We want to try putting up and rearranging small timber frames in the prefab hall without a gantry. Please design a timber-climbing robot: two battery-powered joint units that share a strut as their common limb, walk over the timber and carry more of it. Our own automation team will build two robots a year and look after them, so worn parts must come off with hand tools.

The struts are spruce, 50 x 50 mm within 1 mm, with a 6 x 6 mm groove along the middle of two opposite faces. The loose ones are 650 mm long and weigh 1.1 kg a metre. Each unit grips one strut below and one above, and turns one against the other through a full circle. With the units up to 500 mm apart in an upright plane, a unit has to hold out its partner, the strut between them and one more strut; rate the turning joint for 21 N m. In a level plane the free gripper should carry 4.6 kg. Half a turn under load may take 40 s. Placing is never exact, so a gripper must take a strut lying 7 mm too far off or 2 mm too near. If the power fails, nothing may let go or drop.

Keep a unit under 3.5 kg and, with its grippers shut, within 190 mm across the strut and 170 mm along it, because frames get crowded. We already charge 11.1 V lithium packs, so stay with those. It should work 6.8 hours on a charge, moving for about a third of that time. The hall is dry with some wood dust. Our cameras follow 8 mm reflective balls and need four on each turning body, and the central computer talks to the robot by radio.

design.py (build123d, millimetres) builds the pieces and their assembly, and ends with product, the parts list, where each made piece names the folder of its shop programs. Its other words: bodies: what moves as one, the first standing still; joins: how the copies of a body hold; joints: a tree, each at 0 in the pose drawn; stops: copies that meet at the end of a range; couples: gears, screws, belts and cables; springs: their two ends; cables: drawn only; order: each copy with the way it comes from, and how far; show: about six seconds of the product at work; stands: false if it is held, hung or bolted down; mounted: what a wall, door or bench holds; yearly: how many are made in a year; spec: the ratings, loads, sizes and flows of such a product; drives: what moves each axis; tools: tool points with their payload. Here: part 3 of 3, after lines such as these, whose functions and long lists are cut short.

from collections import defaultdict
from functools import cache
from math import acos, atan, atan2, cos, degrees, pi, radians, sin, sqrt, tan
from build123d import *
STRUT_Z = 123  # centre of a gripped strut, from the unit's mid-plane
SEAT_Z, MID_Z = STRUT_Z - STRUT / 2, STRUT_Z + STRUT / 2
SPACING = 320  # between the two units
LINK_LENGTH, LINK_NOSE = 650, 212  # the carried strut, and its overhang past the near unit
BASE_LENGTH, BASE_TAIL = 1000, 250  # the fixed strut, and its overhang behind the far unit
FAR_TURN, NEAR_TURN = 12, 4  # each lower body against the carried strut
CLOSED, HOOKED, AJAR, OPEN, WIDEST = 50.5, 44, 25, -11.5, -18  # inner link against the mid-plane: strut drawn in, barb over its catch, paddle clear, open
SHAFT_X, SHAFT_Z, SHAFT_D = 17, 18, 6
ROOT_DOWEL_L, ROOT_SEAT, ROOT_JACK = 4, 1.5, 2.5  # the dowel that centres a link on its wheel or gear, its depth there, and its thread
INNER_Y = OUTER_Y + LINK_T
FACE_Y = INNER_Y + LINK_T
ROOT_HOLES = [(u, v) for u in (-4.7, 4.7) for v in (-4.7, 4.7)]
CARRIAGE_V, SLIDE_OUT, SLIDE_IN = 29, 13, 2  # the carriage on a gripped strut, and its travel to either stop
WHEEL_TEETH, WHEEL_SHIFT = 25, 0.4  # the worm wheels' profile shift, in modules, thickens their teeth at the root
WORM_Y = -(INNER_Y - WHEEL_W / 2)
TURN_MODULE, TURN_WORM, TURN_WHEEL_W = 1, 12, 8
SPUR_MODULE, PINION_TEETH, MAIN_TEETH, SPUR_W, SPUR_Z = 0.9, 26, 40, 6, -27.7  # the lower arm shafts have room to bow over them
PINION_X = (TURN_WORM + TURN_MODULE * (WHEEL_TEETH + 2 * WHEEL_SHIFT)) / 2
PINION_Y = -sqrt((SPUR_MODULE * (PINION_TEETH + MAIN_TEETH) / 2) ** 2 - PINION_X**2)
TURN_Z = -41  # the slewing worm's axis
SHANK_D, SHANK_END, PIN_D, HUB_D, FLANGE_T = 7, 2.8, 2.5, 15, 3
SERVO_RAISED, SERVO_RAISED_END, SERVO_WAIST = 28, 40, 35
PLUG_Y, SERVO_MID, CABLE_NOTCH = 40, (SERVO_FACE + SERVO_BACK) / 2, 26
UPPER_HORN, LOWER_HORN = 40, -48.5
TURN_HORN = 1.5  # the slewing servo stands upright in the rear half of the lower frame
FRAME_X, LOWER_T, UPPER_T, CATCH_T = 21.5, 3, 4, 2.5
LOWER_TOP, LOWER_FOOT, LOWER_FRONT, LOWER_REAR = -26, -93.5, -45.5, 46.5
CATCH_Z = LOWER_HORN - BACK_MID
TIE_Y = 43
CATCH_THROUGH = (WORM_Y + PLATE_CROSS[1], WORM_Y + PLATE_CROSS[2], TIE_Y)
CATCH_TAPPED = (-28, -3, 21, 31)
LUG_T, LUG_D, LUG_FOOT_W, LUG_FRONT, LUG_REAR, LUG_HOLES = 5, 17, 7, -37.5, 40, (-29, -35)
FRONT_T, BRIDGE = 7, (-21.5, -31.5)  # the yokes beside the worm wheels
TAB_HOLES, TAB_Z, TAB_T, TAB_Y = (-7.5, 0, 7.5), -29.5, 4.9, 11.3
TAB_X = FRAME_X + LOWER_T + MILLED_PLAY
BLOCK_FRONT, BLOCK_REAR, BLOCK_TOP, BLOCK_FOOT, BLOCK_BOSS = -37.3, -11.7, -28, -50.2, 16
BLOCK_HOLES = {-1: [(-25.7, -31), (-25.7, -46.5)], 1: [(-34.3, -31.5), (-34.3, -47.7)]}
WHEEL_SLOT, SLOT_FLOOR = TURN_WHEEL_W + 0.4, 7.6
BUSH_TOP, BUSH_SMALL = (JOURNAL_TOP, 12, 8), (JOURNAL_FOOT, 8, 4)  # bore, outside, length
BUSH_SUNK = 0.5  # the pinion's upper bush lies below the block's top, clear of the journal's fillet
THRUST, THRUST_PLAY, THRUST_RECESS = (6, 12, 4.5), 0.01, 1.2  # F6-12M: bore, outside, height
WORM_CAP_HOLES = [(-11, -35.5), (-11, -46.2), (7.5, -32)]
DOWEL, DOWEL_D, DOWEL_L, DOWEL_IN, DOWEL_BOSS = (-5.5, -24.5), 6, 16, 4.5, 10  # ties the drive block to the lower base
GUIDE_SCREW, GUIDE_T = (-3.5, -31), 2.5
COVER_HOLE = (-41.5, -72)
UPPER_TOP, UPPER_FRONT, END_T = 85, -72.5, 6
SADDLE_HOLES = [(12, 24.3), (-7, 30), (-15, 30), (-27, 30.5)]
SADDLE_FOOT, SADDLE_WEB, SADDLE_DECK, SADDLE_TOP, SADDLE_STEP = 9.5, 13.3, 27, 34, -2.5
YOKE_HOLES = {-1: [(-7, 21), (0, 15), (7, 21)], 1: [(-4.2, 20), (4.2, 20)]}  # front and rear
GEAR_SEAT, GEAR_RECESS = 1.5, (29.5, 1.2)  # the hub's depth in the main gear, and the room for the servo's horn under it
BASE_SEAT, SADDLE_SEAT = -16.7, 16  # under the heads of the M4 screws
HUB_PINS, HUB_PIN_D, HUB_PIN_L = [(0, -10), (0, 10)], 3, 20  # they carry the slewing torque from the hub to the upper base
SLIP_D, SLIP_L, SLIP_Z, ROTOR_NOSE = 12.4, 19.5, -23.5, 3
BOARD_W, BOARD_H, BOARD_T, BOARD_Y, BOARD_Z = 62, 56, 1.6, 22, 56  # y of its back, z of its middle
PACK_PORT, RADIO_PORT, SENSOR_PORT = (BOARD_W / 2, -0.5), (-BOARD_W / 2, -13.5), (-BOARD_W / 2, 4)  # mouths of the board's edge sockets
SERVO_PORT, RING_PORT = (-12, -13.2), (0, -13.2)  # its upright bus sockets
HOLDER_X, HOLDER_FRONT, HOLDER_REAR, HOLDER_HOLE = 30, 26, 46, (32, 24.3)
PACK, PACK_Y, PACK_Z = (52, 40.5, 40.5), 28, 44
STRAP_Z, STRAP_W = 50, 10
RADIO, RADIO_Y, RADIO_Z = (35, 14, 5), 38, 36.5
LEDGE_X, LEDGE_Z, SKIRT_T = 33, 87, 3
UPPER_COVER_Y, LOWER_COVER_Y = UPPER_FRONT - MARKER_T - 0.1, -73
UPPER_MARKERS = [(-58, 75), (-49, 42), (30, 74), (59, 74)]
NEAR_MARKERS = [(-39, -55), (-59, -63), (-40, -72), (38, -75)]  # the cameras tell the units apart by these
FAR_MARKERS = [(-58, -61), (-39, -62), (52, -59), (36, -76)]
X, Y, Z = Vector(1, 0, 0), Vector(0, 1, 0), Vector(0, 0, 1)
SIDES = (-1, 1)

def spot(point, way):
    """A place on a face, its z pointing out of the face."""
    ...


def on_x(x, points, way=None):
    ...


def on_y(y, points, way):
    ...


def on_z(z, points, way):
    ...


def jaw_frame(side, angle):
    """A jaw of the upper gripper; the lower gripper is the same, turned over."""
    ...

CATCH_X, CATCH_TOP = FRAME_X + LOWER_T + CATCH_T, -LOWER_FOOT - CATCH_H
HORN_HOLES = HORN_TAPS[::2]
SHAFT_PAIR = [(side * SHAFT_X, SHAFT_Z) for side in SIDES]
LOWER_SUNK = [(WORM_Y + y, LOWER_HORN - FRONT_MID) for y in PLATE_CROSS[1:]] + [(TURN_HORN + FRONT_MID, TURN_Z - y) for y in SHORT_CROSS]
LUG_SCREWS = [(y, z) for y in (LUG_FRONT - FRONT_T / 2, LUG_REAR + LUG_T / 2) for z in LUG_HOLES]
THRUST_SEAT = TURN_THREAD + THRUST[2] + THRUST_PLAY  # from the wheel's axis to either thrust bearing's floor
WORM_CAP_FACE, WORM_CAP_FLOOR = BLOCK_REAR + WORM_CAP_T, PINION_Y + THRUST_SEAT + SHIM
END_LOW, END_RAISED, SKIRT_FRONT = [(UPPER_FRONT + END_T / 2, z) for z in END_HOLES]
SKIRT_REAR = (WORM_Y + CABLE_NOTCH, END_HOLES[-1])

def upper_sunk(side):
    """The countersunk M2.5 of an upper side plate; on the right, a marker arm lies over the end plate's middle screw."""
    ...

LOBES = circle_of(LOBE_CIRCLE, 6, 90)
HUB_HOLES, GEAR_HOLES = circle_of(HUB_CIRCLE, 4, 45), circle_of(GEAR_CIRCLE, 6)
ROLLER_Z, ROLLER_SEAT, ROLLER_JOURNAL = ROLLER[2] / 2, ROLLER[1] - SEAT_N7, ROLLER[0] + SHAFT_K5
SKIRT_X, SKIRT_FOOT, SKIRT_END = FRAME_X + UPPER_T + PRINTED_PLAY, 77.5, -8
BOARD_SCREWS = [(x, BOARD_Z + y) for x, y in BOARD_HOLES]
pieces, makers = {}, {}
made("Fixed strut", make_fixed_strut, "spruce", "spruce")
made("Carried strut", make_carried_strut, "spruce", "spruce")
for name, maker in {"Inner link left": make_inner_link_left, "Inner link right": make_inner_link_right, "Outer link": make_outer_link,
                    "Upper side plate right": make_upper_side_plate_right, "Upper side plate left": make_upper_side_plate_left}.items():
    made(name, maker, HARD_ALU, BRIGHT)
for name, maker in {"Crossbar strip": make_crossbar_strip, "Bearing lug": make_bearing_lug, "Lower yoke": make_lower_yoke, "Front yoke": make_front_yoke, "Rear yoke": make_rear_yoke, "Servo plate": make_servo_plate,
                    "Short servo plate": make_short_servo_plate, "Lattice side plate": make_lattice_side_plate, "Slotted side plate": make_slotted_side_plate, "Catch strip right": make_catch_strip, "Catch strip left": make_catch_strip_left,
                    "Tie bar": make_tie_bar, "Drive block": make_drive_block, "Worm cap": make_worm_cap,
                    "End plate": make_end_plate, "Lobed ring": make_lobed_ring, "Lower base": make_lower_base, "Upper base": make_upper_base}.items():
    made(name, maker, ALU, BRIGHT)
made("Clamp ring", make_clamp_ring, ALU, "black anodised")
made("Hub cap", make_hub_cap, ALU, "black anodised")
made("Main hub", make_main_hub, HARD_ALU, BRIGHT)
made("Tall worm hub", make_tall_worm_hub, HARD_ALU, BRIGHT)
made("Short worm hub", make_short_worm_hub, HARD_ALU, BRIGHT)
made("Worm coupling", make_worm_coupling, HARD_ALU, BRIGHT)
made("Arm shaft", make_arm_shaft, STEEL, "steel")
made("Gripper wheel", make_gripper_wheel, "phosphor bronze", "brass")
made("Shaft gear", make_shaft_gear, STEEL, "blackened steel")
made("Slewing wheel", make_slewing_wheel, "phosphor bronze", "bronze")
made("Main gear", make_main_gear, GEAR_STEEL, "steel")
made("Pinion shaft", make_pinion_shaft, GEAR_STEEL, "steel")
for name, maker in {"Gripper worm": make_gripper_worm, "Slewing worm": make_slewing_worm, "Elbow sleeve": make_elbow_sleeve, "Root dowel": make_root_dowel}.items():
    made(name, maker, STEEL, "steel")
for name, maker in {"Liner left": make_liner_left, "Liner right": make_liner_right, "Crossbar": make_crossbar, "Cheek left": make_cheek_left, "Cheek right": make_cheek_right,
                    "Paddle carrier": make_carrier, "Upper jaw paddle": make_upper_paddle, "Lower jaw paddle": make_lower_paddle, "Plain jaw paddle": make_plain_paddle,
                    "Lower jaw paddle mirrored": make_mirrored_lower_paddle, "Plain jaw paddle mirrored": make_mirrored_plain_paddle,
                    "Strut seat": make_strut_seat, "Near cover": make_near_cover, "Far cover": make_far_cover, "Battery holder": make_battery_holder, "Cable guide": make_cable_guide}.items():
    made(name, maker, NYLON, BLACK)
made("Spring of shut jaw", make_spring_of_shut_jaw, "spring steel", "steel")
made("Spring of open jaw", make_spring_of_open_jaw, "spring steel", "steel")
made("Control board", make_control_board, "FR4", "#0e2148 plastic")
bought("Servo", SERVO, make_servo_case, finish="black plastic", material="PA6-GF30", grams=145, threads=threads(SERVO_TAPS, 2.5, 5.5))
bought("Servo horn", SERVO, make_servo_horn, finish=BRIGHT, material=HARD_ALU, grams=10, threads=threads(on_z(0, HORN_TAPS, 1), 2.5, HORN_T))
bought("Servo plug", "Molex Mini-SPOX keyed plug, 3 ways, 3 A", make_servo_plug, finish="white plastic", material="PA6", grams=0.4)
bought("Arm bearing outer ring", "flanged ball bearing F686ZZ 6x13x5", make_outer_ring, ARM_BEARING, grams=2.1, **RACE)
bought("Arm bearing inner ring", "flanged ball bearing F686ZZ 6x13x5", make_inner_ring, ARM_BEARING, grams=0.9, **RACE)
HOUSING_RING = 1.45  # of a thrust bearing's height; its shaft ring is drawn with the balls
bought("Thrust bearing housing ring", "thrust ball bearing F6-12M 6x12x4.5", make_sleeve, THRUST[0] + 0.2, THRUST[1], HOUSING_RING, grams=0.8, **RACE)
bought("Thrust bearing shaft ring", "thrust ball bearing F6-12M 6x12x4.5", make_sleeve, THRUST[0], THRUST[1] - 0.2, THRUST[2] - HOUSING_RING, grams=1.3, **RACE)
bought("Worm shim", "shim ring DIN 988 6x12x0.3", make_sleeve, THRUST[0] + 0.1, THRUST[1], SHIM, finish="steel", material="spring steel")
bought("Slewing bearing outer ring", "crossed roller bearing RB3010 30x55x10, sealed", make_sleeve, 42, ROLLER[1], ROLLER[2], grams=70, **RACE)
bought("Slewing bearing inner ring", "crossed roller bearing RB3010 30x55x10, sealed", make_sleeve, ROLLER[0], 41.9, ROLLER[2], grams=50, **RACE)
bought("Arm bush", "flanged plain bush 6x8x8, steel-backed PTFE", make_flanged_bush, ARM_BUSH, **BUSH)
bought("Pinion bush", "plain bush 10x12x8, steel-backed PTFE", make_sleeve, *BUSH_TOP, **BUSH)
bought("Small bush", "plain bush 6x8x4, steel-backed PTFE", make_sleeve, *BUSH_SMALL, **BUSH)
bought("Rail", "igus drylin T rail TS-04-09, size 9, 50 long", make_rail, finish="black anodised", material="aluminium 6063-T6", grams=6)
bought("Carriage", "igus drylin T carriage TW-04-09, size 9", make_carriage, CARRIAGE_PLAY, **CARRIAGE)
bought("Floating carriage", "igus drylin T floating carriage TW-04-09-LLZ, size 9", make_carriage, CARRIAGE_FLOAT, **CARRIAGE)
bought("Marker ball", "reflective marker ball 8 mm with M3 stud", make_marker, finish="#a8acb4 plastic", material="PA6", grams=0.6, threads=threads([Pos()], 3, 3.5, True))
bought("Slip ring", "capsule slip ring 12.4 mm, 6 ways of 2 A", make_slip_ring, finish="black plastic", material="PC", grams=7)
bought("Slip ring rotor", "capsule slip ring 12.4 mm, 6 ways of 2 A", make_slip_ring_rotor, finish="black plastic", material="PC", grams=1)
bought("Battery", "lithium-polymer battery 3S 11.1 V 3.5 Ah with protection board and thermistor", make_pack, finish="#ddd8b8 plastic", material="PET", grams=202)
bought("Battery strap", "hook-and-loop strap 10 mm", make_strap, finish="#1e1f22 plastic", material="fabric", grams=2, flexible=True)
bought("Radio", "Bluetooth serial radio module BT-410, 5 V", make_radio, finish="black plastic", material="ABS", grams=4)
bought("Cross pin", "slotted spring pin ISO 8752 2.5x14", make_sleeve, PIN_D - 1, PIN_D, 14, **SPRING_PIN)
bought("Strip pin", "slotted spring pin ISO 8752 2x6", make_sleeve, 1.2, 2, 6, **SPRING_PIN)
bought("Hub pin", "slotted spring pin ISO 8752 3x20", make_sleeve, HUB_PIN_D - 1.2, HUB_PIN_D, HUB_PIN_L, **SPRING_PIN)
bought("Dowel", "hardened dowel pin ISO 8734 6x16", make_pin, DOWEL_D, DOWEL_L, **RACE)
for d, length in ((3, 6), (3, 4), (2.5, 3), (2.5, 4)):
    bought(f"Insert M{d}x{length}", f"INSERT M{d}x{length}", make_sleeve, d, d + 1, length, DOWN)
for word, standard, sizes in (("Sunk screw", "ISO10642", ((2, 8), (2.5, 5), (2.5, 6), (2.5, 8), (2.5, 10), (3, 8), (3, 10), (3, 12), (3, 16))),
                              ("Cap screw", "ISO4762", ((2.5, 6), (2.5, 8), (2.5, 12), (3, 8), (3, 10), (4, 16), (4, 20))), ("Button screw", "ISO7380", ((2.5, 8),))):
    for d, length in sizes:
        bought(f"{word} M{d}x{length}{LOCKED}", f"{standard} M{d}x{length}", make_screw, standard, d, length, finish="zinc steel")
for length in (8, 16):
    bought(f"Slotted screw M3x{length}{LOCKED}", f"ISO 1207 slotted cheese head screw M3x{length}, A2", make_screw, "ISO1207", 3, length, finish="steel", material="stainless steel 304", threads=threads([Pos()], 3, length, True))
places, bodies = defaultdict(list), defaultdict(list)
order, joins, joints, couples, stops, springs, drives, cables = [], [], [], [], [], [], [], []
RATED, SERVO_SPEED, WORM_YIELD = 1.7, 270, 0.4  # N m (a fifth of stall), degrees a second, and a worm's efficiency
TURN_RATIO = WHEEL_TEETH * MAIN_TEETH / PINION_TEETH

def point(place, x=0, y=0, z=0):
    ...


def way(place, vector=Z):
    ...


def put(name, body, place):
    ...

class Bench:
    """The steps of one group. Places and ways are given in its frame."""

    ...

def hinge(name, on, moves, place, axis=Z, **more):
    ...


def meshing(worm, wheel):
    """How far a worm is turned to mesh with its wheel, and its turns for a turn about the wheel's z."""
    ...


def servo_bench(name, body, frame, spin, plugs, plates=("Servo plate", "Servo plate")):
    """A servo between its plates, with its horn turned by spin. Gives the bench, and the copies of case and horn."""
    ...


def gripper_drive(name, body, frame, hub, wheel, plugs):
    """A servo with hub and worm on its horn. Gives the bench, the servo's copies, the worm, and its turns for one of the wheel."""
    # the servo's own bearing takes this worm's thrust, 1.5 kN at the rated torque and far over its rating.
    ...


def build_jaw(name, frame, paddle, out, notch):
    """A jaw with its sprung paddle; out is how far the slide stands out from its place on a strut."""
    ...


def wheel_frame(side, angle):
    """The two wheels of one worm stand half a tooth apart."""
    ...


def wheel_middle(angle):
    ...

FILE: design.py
def build_gripper(unit, name, body, over, angle, paddles, notches, seats, servo):
    """Shafts, wheels and jaws of one gripper. over turns the upper gripper's layout to this one."""
    by, worm, ratio = servo
    turn = lambda vector: Vector(way(over, vector))
    grip, wheels, gears = f"{name} jaw A", [], []
    for side, jaw_name, paddle in zip((1, -1), (grip, f"{name} jaw B"), paddles):
        jaw_place = over * jaw_frame(side, angle)
        wheels.append(unit.fit("Gripper wheel", over * wheel_frame(side, angle), turn(X * side), 30, jaw_name))
        axle = Bench(f"{jaw_name} axle", body, unit.frame)
        shaft = axle.fit("Arm shaft", over * wheel_frame(side, angle) * Pos(0, 0, INNER_Y), body=jaw_name)
        bearing = over * spot((side * SHAFT_X, LUG_REAR + LUG_T, SHAFT_Z), Y)
        outer, inner = axle.pair(("Arm bearing outer ring", bearing), ("Arm bearing inner ring", bearing), jaw_name, Y)
        unit.take(axle, Y, 130)
        joins.extend([[outer, seats[side], "press"], [inner, shaft, "press"]])
        gear = over * Plane((side * SHAFT_X, INNER_Y, SHAFT_Z), x_dir=way(jaw_frame(side, angle), X if side > 0 else Z), z_dir=-Y).location
        gears.append(unit.fit("Shaft gear", gear, Y, 25, jaw_name))
        # The range ends on a 50 mm strut; the servo closes to a torque
        hinge(jaw_name, body, jaw_name, unit.frame * jaw_place, -Y, range=[WIDEST - angle, CLOSED - angle])
        jaw, links = build_jaw(jaw_name, unit.frame * jaw_place, paddle, 0 if angle == CLOSED else SLIDE_OUT, notches[side])
        unit.take(jaw, turn(Vector(side, 0, 0.8).normalized()), 130)  # along its ramp finger
        for end in SIDES:
            dowel, = unit.drive("Root dowel", [jaw_place * spot((0, end * (INNER_Y - ROOT_SEAT), 0), Y * end)], jaw_name)
            joins.append([dowel, links[end], "glue"])  # thread lock
            unit.screw("Sunk screw M2x8", [jaw_place * s for s in on_y(end * FACE_Y, ROOT_HOLES, end)], jaw_name)
    couples.append({"follows": f"{name} worm", "drive": grip, "ratio": -ratio, "between": [worm, wheels[0]]})
    couples.append({"follows": f"{name} jaw B", "drive": f"{name} worm", "ratio": -1 / ratio, "between": [wheels[1], worm]})
    couples.append({"follows": f"{name} jaw B", "drive": grip, "ratio": 1, "between": gears[::-1]})  # they only keep the jaws in step
    # Both jaws together; the peak is the servo's torque limit. Without power the worm holds only while the servo's overloaded bearing does.
    # a tooth's root takes 290 MPa at the rated torque, or less where two share it, so they are wearing parts.
    drives.append({"joint": grip, "by": by, "rated": round(RATED * WHEEL_TEETH * WORM_YIELD), "peak": 25, "speed": SERVO_SPEED / WHEEL_TEETH})


def build_slewing_drive(name, frame, turn):
    """The gearbox and its servo, as two groups. turn is the upper body's angle against the lower."""
    body, worm_body, pinion_body = f"{name} lower", f"{name} slewing worm", f"{name} pinion"
    centres = degrees(atan2(PINION_Y, PINION_X))
    pinion_place = Pos(PINION_X, PINION_Y, 0) * Rot(0, 0, centres + 180 + (centres - turn) * MAIN_TEETH / PINION_TEETH + 180 / PINION_TEETH)
    horn, middle = Plane((0, TURN_HORN, TURN_Z), x_dir=-X, z_dir=-Y).location, Pos(0, 0, TURN_HORN - PINION_Y)
    angle, ratio = meshing(frame * horn * middle, frame * pinion_place * Pos(0, 0, TURN_Z))
    spin = Rot(0, 0, angle)
    motor, servo = servo_bench(worm_body, body, frame * horn, spin, [-1], ["Short servo plate"])
    motor.fit("Worm coupling", spin, body=worm_body)
    motor.screw("Sunk screw M2.5x6", [spin * s for s in on_z(FLANGE_T, HORN_HOLES, 1)], worm_body)

    box = Bench(f"{name} gearbox", body, frame)
    holder = box.fit("Drive block")
    box.press("Pinion bush", Pos(PINION_X, PINION_Y, BLOCK_TOP - BUSH_SUNK - BUSH_TOP[2]), Z, holder)
    box.press("Small bush", Pos(PINION_X, PINION_Y, TURN_Z - WHEEL_SLOT / 2 - BUSH_SMALL[2]), -Z, holder)
    box.press("Small bush", spot((0, BLOCK_FRONT, TURN_Z), Y), -Y, holder)
    box.press("Dowel", Pos(*DOWEL, BLOCK_TOP - DOWEL_IN), Z, holder)
    for end in SIDES:
        floor = spot((0, PINION_Y + end * THRUST_SEAT, TURN_Z), -Y * end)
        box.pair(("Thrust bearing housing ring", floor), ("Thrust bearing shaft ring", floor * Pos(0, 0, HOUSING_RING + THRUST_PLAY)), worm_body, Y)
        if end < 0:
            worm = box.fit("Slewing worm", horn * middle * spin, Y, 40, worm_body)
    box.fit("Worm shim", spot((0, WORM_CAP_FLOOR, TURN_Z), -Y), Y, 20)
    cap = Bench(f"{name} worm cap", body, frame)
    cap.press("Small bush", spot((0, WORM_CAP_FLOOR, TURN_Z), Y), Y, cap.fit("Worm cap"))
    box.take(cap, Y, 20)
    box.screw("Sunk screw M3x8", on_y(WORM_CAP_FACE, WORM_CAP_HOLES, 1))
    guide = box.fit("Cable guide", side=Y)
    box.screw("Sunk screw M2.5x6", on_y(WORM_CAP_FACE + GUIDE_T, [GUIDE_SCREW], 1))
    upright = Pos(0, 0, SLIP_Z + SLIP_L) * Rot(180, 0, 0)
    capsule, _ = box.pair(("Slip ring", upright), ("Slip ring rotor", upright), f"{name} upper", Z)
    joins.append([capsule, guide, "glue"])  # silicone, which lets go when the capsule is changed
    wheel = box.fit("Slewing wheel", pinion_place * Pos(0, 0, TURN_Z - TURN_WHEEL_W / 2), X, 30, pinion_body)
    pinion = box.fit("Pinion shaft", pinion_place * Pos(0, 0, SPUR_Z), Z, 30, pinion_body)
    joins.append([wheel, pinion, "glue"])  # retaining compound takes up the hexagon's play
    hinge(pinion_body, body, pinion_body, frame * Pos(PINION_X, PINION_Y, TURN_Z))
    couples.append({"follows": worm_body, "drive": pinion_body, "ratio": ratio, "between": [worm, wheel]})
    return box, motor, servo, pinion


def build_lower_frame(name, frame, turn, angle, cover_name, markers):
    """The lower body up to its side plates."""
    body, over = f"{name} lower", Rot(0, 180, 0)
    gearbox, motor, by, pinion = build_slewing_drive(name, frame, turn)
    grip, *servo = gripper_drive(f"{body} worm", body, frame * Pos(0, WORM_Y, LOWER_HORN), "Tall worm hub", frame * over * wheel_middle(angle), [1])
    bench = Bench(f"{body} frame", body, frame)
    outside = FRAME_X + LOWER_T
    for side, plate, hand in ((-1, "Lattice side plate", "left"), (1, "Slotted side plate", "right")):
        bench.fit(plate, side=X * side)
        if side < 0:
            bench.take(gearbox, X)
            bench.take(motor, Y, 60)
            # The slip ring's plug goes in through a window of the lattice, and comes out that way.
            bench.press("Servo plug", Plane((-SERVO_WAIST / 2, TURN_HORN + SERVO_MID, TURN_Z - PLUG_Y), x_dir=Y, z_dir=-X).location, -X, by[0])
            bench.take(grip, X)
            yoke = Bench(f"{body} yoke", body, frame)
            holder = yoke.fit("Lower yoke", Pos(0, LUG_FRONT - FRONT_T, 0))
            for place in on_y(LUG_FRONT - FRONT_T, [(x, -z) for x, z in SHAFT_PAIR], -1):
                yoke.press("Arm bush", place, -Y, holder)
            bench.take(yoke, Z, 40)
            seats = dict.fromkeys(SIDES, bench.fit("Bearing lug", Pos(0, LUG_REAR, 0), Z, 30))
            bench.fit("Tie bar", Pos(0, TIE_Y, CATCH_Z), X, 60)
            cover = Bench(f"{body} cover", body, frame)
            shell = cover.fit(cover_name)
            for s in SIDES:
                cover.inserts("Insert M2.5x3", on_x(s * FRAME_X, [COVER_HOLE]), shell)
            cover.inserts("Insert M3x4", on_y(LOWER_COVER_Y, markers, -1), shell)
            cover.drive("Marker ball", on_y(LOWER_COVER_Y, markers, -1))
            bench.take(cover, -Y, 40)
        bench.screw("Button screw M2.5x8", on_x(side * outside, LUG_SCREWS + BLOCK_HOLES[side]))
        bench.screw("Sunk screw M2.5x8", on_x(side * outside, LOWER_SUNK))
        bench.screw("Sunk screw M2.5x6", on_x(side * outside, [COVER_HOLE]))
        bench.fit(f"Catch strip {hand}", Pos(side * outside, 0, CATCH_Z), X * side)
        bench.screw("Sunk screw M2.5x10", on_x(side * CATCH_X, [(y, CATCH_Z) for y in CATCH_THROUGH]))
        bench.screw("Sunk screw M2.5x5", on_x(side * CATCH_X, [(y, CATCH_Z) for y in CATCH_TAPPED]))
    return bench, seats, servo, by, pinion

def build_ring(name, frame, turn):
    """The slewing ring on the lower base, with hub, main gear and upper base."""
    lower, upper, spin = f"{name} lower", f"{name} upper", Rot(0, 0, turn)
    bench = Bench(f"{name} ring", lower, frame)
    ring = bench.fit("Lobed ring")
    outer, inner = bench.pair(*[(f"Slewing bearing {which} ring", Pos(0, 0, -ROLLER_Z)) for which in ("outer", "inner")], upper, -Z)
    hub = bench.fit("Main hub", spin, -Z, 40, upper)
    joins.extend([[outer, ring, "press"], [inner, hub, "press"]])  # light fits, N7 and k5; clamp ring and hub cap hold the rings
    bench.fit("Clamp ring", side=-Z)
    bench.fit("Lower base", side=-Z)
    bench.screw("Cap screw M4x16", on_z(BASE_SEAT, LOBES, -1))
    gear = bench.fit("Main gear", spin * Pos(0, 0, SPUR_Z), -Z, 30, upper)
    bench.screw("Sunk screw M3x10", [spin * s for s in on_z(SPUR_Z + GEAR_RECESS[1], GEAR_HOLES, -1)], upper)
    bench.frame, bench.body = frame * spin, upper
    bench.fit("Hub cap")
    saddle = bench.fit("Upper base")
    pins = [put("Hub pin", upper, bench.frame * place) for place in on_z(SADDLE_SEAT - HUB_PIN_L, HUB_PINS, 1)]
    bench.step(pins, Z, 45)
    joins.extend([pin, host, "press"] for pin in pins for host in (hub, saddle))
    bench.screw("Cap screw M4x20", on_z(SADDLE_SEAT, HUB_HOLES, 1))
    yoke = Bench(f"{upper} yoke", upper, bench.frame)
    holder = yoke.fit("Front yoke", Pos(0, LUG_FRONT, 0) * Rot(0, 0, 180))
    for place in on_y(LUG_FRONT - FRONT_T, SHAFT_PAIR, -1):
        yoke.press("Arm bush", place, -Y, holder)
    bench.take(yoke, -Y, 40)
    bench.screw("Sunk screw M3x12", on_y(LUG_FRONT - FRONT_T, YOKE_HOLES[-1], -1))
    seats = dict.fromkeys(SIDES, bench.fit("Rear yoke", Pos(0, LUG_REAR, 0), Y))
    bench.screw("Sunk screw M3x10", on_y(LUG_REAR + LUG_T, YOKE_HOLES[1], 1))
    return bench, seats, gear


def build_upper_frame(unit, name):
    """Servo, side plates, electrics and seat, on the upper base."""
    body, frame, outside = f"{name} upper", unit.frame, FRAME_X + UPPER_T
    grip, *servo = gripper_drive(f"{body} worm", body, frame * Pos(0, WORM_Y, UPPER_HORN) * Rot(0, 180, 0), "Short worm hub", frame * wheel_middle(CLOSED), [1])
    grip.frame = frame
    grip.fit("Upper side plate left", side=-X)
    grip.fit("End plate", Pos(0, UPPER_FRONT, 0), -Y)
    grip.screw("Sunk screw M2.5x10", on_x(-outside, upper_sunk(-1)))
    grip.screw("Cap screw M2.5x8", on_x(-outside, [END_RAISED]))
    unit.take(grip, -X)
    unit.screw("Sunk screw M3x10", on_x(-outside, SADDLE_HOLES))
    unit.fit("Upper side plate right", side=X)
    unit.screw("Sunk screw M3x10", on_x(outside, SADDLE_HOLES))
    unit.screw("Sunk screw M2.5x10", on_x(outside, upper_sunk(1)))
    box = Bench(f"{body} electrics", body, frame)
    holder = box.fit("Battery holder")
    box.inserts("Insert M2.5x4", on_y(BOARD_Y, BOARD_SCREWS, -1), holder)
    joins.append([box.fit("Radio", Pos(0, RADIO_Y, RADIO_Z), Y, 25), holder, "glue"])  # double-sided tape
    pack = box.fit("Battery", Pos(0, PACK_Y, PACK_Z), Y)
    strap = put("Battery strap", body, frame * Pos(0, 0, STRAP_Z))
    box.steps.append({"put": [strap], "in_place": "tied"})
    joins.extend([[strap, pack, "tie"], [strap, holder, "tie"]])
    box.fit("Control board", Plane((0, BOARD_Y, BOARD_Z), x_dir=X, z_dir=-Y).location, -Y)
    box.screw("Cap screw M2.5x6", on_y(BOARD_Y - BOARD_T, BOARD_SCREWS, -1))
    unit.take(box, Z)
    for side in SIDES:
        unit.screw("Sunk screw M3x16", on_x(side * HOLDER_X, [HOLDER_HOLE]))
    top = Bench(f"{body} seat", body, frame)
    seat = top.fit("Strut seat")
    top.inserts("Insert M3x4", on_y(UPPER_COVER_Y, UPPER_MARKERS, -1), seat)
    top.drive("Marker ball", on_y(UPPER_COVER_Y, UPPER_MARKERS, -1))
    unit.take(top, -Y, 130)
    for side in SIDES:
        unit.screw("Cap screw M2.5x12", on_x(side * (SKIRT_X + SKIRT_T), [SKIRT_FRONT]))
        unit.screw("Button screw M2.5x8", on_x(side * (SKIRT_X + SKIRT_T), [SKIRT_REAR]))
    return servo


# The electrics of one unit
#   11.1 V rail: the 3S pack, 6.3 A fuse, main switch and MOSFET on the control board; 0.35 A at rest, 0.6 A in a walk's mean, 5 A at most.
#   5 V rail: the board's regulator, 0.1 A, for microcontroller, bus buffers, lights and radio.
#   Each servo holds its own driver and encoder, and its torque limit keeps it under 1.6 A. One three-wire bus brings power and data:
#     upper gripper servo: 3 A fuse F2, socket J2;
#     slewing servo: 3 A fuse F3, socket J3, then the slip ring with its ways paired (4 A);
#     lower gripper servo: chained from the slewing servo's second socket. These two drive in turn, 1.7 A together.
#   A servo that stalls with its limit unset (5.2 A) blows its fuse before the 3 A plugs or the slip ring are harmed.
#   Radio: socket J4. The pack's thermistor: socket J5. The main switch cuts all three servos; the worms then lock at rest, but are not safe to rely on until the gripper worms have thrust bearings and the slewing worm a brake.
# the room's cameras give each joint's pose from the markers, and a stop or a lost link halts the servos by radio.
def lead(d, colour, body, frame, *stations):
    through = [[body, point(frame, *at), way(frame, Vector(heading).normalized())] for at, heading in stations]
    cables.append({"d": d, "finish": {"red": "#c0281e plastic", "black": "black rubber"}[colour], "through": through})


def wire_upper_body(body, frame):
    flat, upright, edge = BOARD_Y - BOARD_T - 2.5, BOARD_Y - BOARD_T - 6, BOARD_W / 2
    side, exit_y, plug_x = PACK[0] / 2, HOLDER_REAR + 6, SERVO_WAIST / 2 + 0.9
    for colour, rise in (("red", 2.5), ("black", -2.5)):
        z = BOARD_Z + PACK_PORT[1] + rise
        lead(2.2, colour, body, frame, ((side, exit_y, z + 11), X), ((side + 8, exit_y - 8, z + 10), -Y), ((edge + 8, flat + 8, z + 1), -Y), ((edge, flat, z), -X), ((edge - 8, flat, z), -X))
    z = BOARD_Z + SENSOR_PORT[1]
    lead(2, "red", body, frame, ((-side, exit_y, z + 10), -X), ((-side - 7.5, exit_y - 7.5, z + 9), -Y), ((-edge - 7.5, flat + 7.5, z + 1), -Y), ((-edge, flat, z), X))
    z, gap = BOARD_Z + RADIO_PORT[1], BOARD_Y + 2.8
    lead(1, "black", body, frame, ((-8, RADIO_Y - RADIO[1] / 2, z - 4), -Y), ((-14, gap, z - 4), -X), ((-edge, gap, z - 4), -X), ((-edge - 4, (gap + flat) / 2, z - 2), (0, -7, 4)), ((-edge, flat, z), X))
    z, plug_y = UPPER_HORN + SERVO_MID, WORM_Y + PLUG_Y + 2.5
    lead(1.2, "black", body, frame, ((SERVO_PORT[0], upright, BOARD_Z + SERVO_PORT[1]), -Y), ((-plug_x - 1, -3, z - 1), -Y), ((-plug_x, plug_y, z), -Y))
    lead(1.8, "red", body, frame, ((RING_PORT[0], upright, BOARD_Z + RING_PORT[1]), -Y), ((0, 0, SADDLE_TOP - 2), -Z), ((0, 0, SLIP_Z + SLIP_L + ROTOR_NOSE), -Z))


def wire_lower_body(body, frame):
    plug_x, plug_y, z = SERVO_WAIST / 2 + 1, WORM_Y + PLUG_Y + 2.5, LOWER_HORN - SERVO_MID
    notch = TURN_Z - CABLE_NOTCH
    to_socket = lambda side: [((side * (FRAME_X - 0.8), 3, notch), Y), ((side * (FRAME_X - 0.7), 16, notch), Y), ((side * plug_x, TURN_HORN + SERVO_MID, TURN_Z - PLUG_Y + 2.5), -Z)]
    lead(1.2, "red", body, frame, ((0, 0, SLIP_Z), -Z), ((-3, -3.2, -27.3), (-6, -3, -6)), ((-10, -4.3, -31), (-10, 0, -3)), ((-18.5, -3.5, -44), (-2, 0, -10)), ((-20.7, -3, notch + 6), -Z), *to_socket(-1))
    lead(1.2, "black", body, frame, ((plug_x, plug_y, z), Y), *to_socket(1))


def build_unit(name, frame, turn, lower_angle, lower_paddle, cover, notches):
    """One unit. frame is its upper body's; the lower body is turned against it."""
    lower, upper, below = f"{name} lower", f"{name} upper", frame * Rot(0, 0, turn)
    unit, lower_seats, lower_servo, by, pinion = build_lower_frame(name, below, -turn, lower_angle, *cover)
    ring, upper_seats, gear = build_ring(name, below, -turn)
    unit.take(ring, Z, 50)
    for side in SIDES:
        unit.screw("Sunk screw M3x8", on_x(side * (TAB_X + TAB_T), [(y, TAB_Z) for y in TAB_HOLES]))
    unit.frame, unit.body = frame, upper
    upper_servo = build_upper_frame(unit, name)
    build_gripper(unit, upper, upper, Pos(), CLOSED, ["Upper jaw paddle"] * 2, notches[0], upper_seats, upper_servo)
    unit.frame, unit.body = below, lower
    build_gripper(unit, lower, lower, Rot(0, 180, 0), lower_angle, [lower_paddle, f"{lower_paddle} mirrored"], notches[1], lower_seats, lower_servo)
    wire_upper_body("far upper", frame)
    wire_lower_body(lower, below)
    standing = lower_angle == CLOSED
    hinge(f"{name} turn", *((lower, upper) if standing else (upper, lower)), frame, range=[-180, 180])  # the controller's range; the slip ring sets no end
    couples.append({"follows": f"{name} pinion", "drive": f"{name} turn", "ratio": (-1 if standing else 1) * MAIN_TEETH / PINION_TEETH, "between": [pinion, gear]})
    drives.append({"joint": f"{name} turn", "by": by, "rated": 22.5, "peak": 30, "speed": round(SERVO_SPEED / TURN_RATIO, 1)})  # the peak is the servo's torque limit
    return unit


NEAR, FAR = Pos(0, 0, MID_Z), Pos(0, SPACING, MID_Z)
BED = FAR * Rot(0, 0, FAR_TURN)
chain = Bench("chain", "far lower", Pos())
fixed_strut = chain.fit("Fixed strut", BED * Pos(0, BASE_TAIL - BASE_LENGTH / 2, -STRUT_Z))
far_unit = build_unit("far", FAR, FAR_TURN, CLOSED, "Lower jaw paddle", ("Far cover", FAR_MARKERS), ({1: -1, -1: -1}, {1: -1, -1: -1}))
near_unit = build_unit("near", NEAR, NEAR_TURN, OPEN, "Plain jaw paddle", ("Near cover", NEAR_MARKERS), ({1: 1, -1: -1}, {1: 1, -1: 1}))
chain.take(far_unit, Vector(way(BED, Y)), BASE_TAIL + 100)
chain.fit("Carried strut", NEAR * Pos(0, LINK_LENGTH / 2 - LINK_NOSE, STRUT_Z), -Y, LINK_LENGTH - SPACING, "far upper")
chain.take(near_unit, -Y, LINK_NOSE + 100)
order += chain.steps

# The open gripper closes on the fixed strut, which presses its slides in; the gripper above it opens fully only then.
OVER_STRUT = {"far turn": FAR_TURN, "near turn": -NEAR_TURN}
PRESSED_IN = OVER_STRUT | {f"near lower jaw {jaw} slide": -SLIDE_OUT for jaw in "AB"}
FIRST = {"near lower jaw A": PRESSED_IN, "near upper jaw A": PRESSED_IN | {"near lower jaw A": CLOSED - OPEN}}
# A shut jaw's slide is free once the jaw stands clear of its strut.
FIRST |= {f"{grip} jaw {jaw} slide": {f"{grip} jaw A": AJAR - CLOSED} for grip in ("far lower", "far upper", "near upper") for jaw in "AB"}
for entry in joints:
    if entry["name"] in FIRST:
        entry["after"] = FIRST[entry["name"]]

# While they grip, both upper bodies and the carried strut are one link, and the far lower body is one with the fixed strut
bodies["far upper"] += bodies.pop("near upper")
for entry in joints:
    if entry["on"] == "near upper":
        entry["on"] = "far upper"


# A jaw's angle and its slide, as finger and shelf ride over the edge of a strut that lies in its place.
STROKE = [(OPEN, SLIDE_OUT), (33, SLIDE_OUT), (38, 8.3), (48, 0.9), (CLOSED, 0)]


def stroke(grip, drawn, shut):
    """A gripper shuts or opens; drawn is its station as it stands."""
    pose = lambda angle, slide: {f"{grip} jaw A": angle - drawn[0]} | {f"{grip} jaw {jaw} slide": slide - drawn[1] for jaw in "AB"}
    stations = STROKE if shut else STROKE[::-1]
    return [{"move": pose(*b), "seconds": 0.3 if OPEN in (a[0], b[0]) else 0.1} for a, b in zip(stations, stations[1:])]


def regrip(grip):
    return stroke(grip, STROKE[-1], False) + stroke(grip, STROKE[-1], True)


# The chain steps onto the fixed strut and grips it; the other grippers let go and grip anew, one at a time; then it swings on to the next strut.
show = [{"move": OVER_STRUT, "seconds": 0.6}, *stroke("near lower", STROKE[0], True), *regrip("far lower"), *regrip("far upper"), *regrip("near upper"),
        *stroke("near lower", STROKE[0], False), {"move": {"far turn": FAR_TURN - 90, "near turn": 180 - NEAR_TURN}, "seconds": 1.8}]

# In an upright plane a slewing joint holds out a partner of up to 3.5 kg and two struts at 500 mm; a gripper squeezes four springs and lifts a strut against friction.
CHAIN_MOMENT, GRIP_MOMENT = 22.5, 17  # N m


@cache
def shape(name):
    return makers[name]()


def copies(name):
    return [place * shape(name) for place in places[name]]


product = {
    "name": "Timber-climbing construction robot, two units on a strut",
    "yearly": 2,
    "pieces": pieces,
    "bodies": dict(bodies),
    "joins": joins,
    "joints": joints,
    "couples": couples,
    "stops": stops,
    "springs": springs,
    "drives": drives,
    "cables": cables,
    "order": order,
    "show": show,
    "tools": [{"on": "Lattice side plate-2", "at": point(NEAR, z=LOWER_FOOT), "payload_kg": 4.6}],
    "spec": {"grams": round(2 * 3200 + 1.1 * (LINK_LENGTH + BASE_LENGTH), -2), "volts": 11.1, "run_hours": 6.8,
             "loads": [{"joint": drive["joint"], "newton_metres": CHAIN_MOMENT if drive["joint"].endswith("turn") else GRIP_MOMENT} for drive in drives]},
    "stands": False,
    "mounted": [fixed_strut],  # the bed and its screws are left out
}

if __name__ == "__main__":
    assembly = Compound(children=[
        *copies("Fixed strut"),  # Fixed strut
        *copies("Carried strut"),  # Carried strut
        *copies("Inner link left"),  # Inner link left
        *copies("Inner link right"),  # Inner link right
        *copies("Outer link"),  # Outer link
        *copies("Crossbar strip"),  # Crossbar strip
        *copies("Bearing lug"),  # Bearing lug
        *copies("Lower yoke"),  # Lower yoke
        *copies("Front yoke"),  # Front yoke
        *copies("Rear yoke"),  # Rear yoke
        *copies("Servo plate"),  # Servo plate
        *copies("Short servo plate"),  # Short servo plate
        *copies("Lattice side plate"),  # Lattice side plate
        *copies("Slotted side plate"),  # Slotted side plate
        *copies("Catch strip right"),  # Catch strip right
        *copies("Catch strip left"),  # Catch strip left
        *copies("Tie bar"),  # Tie bar
        *copies("Drive block"),  # Drive block
        *copies("Worm cap"),  # Worm cap
        *copies("Upper side plate right"),  # Upper side plate right
        *copies("Upper side plate left"),  # Upper side plate left
        *copies("End plate"),  # End plate
        *copies("Lobed ring"),  # Lobed ring
        *copies("Lower base"),  # Lower base
        *copies("Upper base"),  # Upper base
        *copies("Clamp ring"),  # Clamp ring
        *copies("Hub cap"),  # Hub cap
        *copies("Main hub"),  # Main hub
        *copies("Tall worm hub"),  # Tall worm hub
        *copies("Short worm hub"),  # Short worm hub
        *copies("Worm coupling"),  # Worm coupling
        *copies("Arm shaft"),  # Arm shaft
        *copies("Gripper wheel"),  # Gripper wheel
        *copies("Shaft gear"),  # Shaft gear
        *copies("Slewing wheel"),  # Slewing wheel
        *copies("Gripper worm"),  # Gripper worm
        *copies("Slewing worm"),  # Slewing worm
        *copies("Main gear"),  # Main gear
        *copies("Pinion shaft"),  # Pinion shaft
        *copies("Elbow sleeve"),  # Elbow sleeve
        *copies("Root dowel"),  # Root dowel
        *copies("Liner left"),  # Liner left
        *copies("Liner right"),  # Liner right
        *copies("Crossbar"),  # Crossbar
        *copies("Cheek left"),  # Cheek left
        *copies("Cheek right"),  # Cheek right
        *copies("Paddle carrier"),  # Paddle carrier
        *copies("Upper jaw paddle"),  # Upper jaw paddle
        *copies("Lower jaw paddle"),  # Lower jaw paddle
        *copies("Plain jaw paddle"),  # Plain jaw paddle
        *copies("Lower jaw paddle mirrored"),  # Lower jaw paddle mirrored
        *copies("Plain jaw paddle mirrored"),  # Plain jaw paddle mirrored
        *copies("Strut seat"),  # Strut seat
        *copies("Near cover"),  # Near cover
        *copies("Far cover"),  # Far cover
        *copies("Battery holder"),  # Battery holder
        *copies("Cable guide"),  # Cable guide
        *copies("Spring of shut jaw"),  # Spring of shut jaw
        *copies("Spring of open jaw"),  # Spring of open jaw
        *copies("Control board"),  # Control board
        *copies("Servo"),  # Servo
        *copies("Servo horn"),  # Servo horn
        *copies("Servo plug"),  # Servo plug
        *copies("Arm bearing outer ring"),  # Arm bearing outer ring
        *copies("Arm bearing inner ring"),  # Arm bearing inner ring
        *copies("Thrust bearing housing ring"),  # Thrust bearing housing ring
        *copies("Thrust bearing shaft ring"),  # Thrust bearing shaft ring
        *copies("Worm shim"),  # Worm shim
        *copies("Slewing bearing outer ring"),  # Slewing bearing outer ring
        *copies("Slewing bearing inner ring"),  # Slewing bearing inner ring
        *copies("Arm bush"),  # Arm bush
        *copies("Pinion bush"),  # Pinion bush
        *copies("Small bush"),  # Small bush
        *copies("Rail"),  # Rail
        *copies("Carriage"),  # Carriage
        *copies("Floating carriage"),  # Floating carriage
        *copies("Marker ball"),  # Marker ball
        *copies("Slip ring"),  # Slip ring
        *copies("Slip ring rotor"),  # Slip ring rotor
        *copies("Battery"),  # Battery
        *copies("Battery strap"),  # Battery strap
        *copies("Radio"),  # Radio
        *copies("Cross pin"),  # Cross pin
        *copies("Strip pin"),  # Strip pin
        *copies("Hub pin"),  # Hub pin
        *copies("Dowel"),  # Dowel
        *copies("Insert M3x6"),  # Insert M3x6
        *copies("Insert M3x4"),  # Insert M3x4
        *copies("Insert M2.5x3"),  # Insert M2.5x3
        *copies("Insert M2.5x4"),  # Insert M2.5x4
        *copies("Sunk screw M2x8, thread lock"),  # Sunk screw M2x8, thread lock
        *copies("Sunk screw M2.5x5, thread lock"),  # Sunk screw M2.5x5, thread lock
        *copies("Sunk screw M2.5x6, thread lock"),  # Sunk screw M2.5x6, thread lock
        *copies("Sunk screw M2.5x8, thread lock"),  # Sunk screw M2.5x8, thread lock
        *copies("Sunk screw M2.5x10, thread lock"),  # Sunk screw M2.5x10, thread lock
        *copies("Sunk screw M3x8, thread lock"),  # Sunk screw M3x8, thread lock
        *copies("Sunk screw M3x10, thread lock"),  # Sunk screw M3x10, thread lock
        *copies("Sunk screw M3x12, thread lock"),  # Sunk screw M3x12, thread lock
        *copies("Sunk screw M3x16, thread lock"),  # Sunk screw M3x16, thread lock
        *copies("Cap screw M2.5x6, thread lock"),  # Cap screw M2.5x6, thread lock
        *copies("Cap screw M2.5x8, thread lock"),  # Cap screw M2.5x8, thread lock
        *copies("Cap screw M2.5x12, thread lock"),  # Cap screw M2.5x12, thread lock
        *copies("Cap screw M3x8, thread lock"),  # Cap screw M3x8, thread lock
        *copies("Cap screw M3x10, thread lock"),  # Cap screw M3x10, thread lock
        *copies("Cap screw M4x16, thread lock"),  # Cap screw M4x16, thread lock
        *copies("Cap screw M4x20, thread lock"),  # Cap screw M4x20, thread lock
        *copies("Button screw M2.5x8, thread lock"),  # Button screw M2.5x8, thread lock
        *copies("Slotted screw M3x8, thread lock"),  # Slotted screw M3x8, thread lock
        *copies("Slotted screw M3x16, thread lock"),  # Slotted screw M3x16, thread lock
    ])
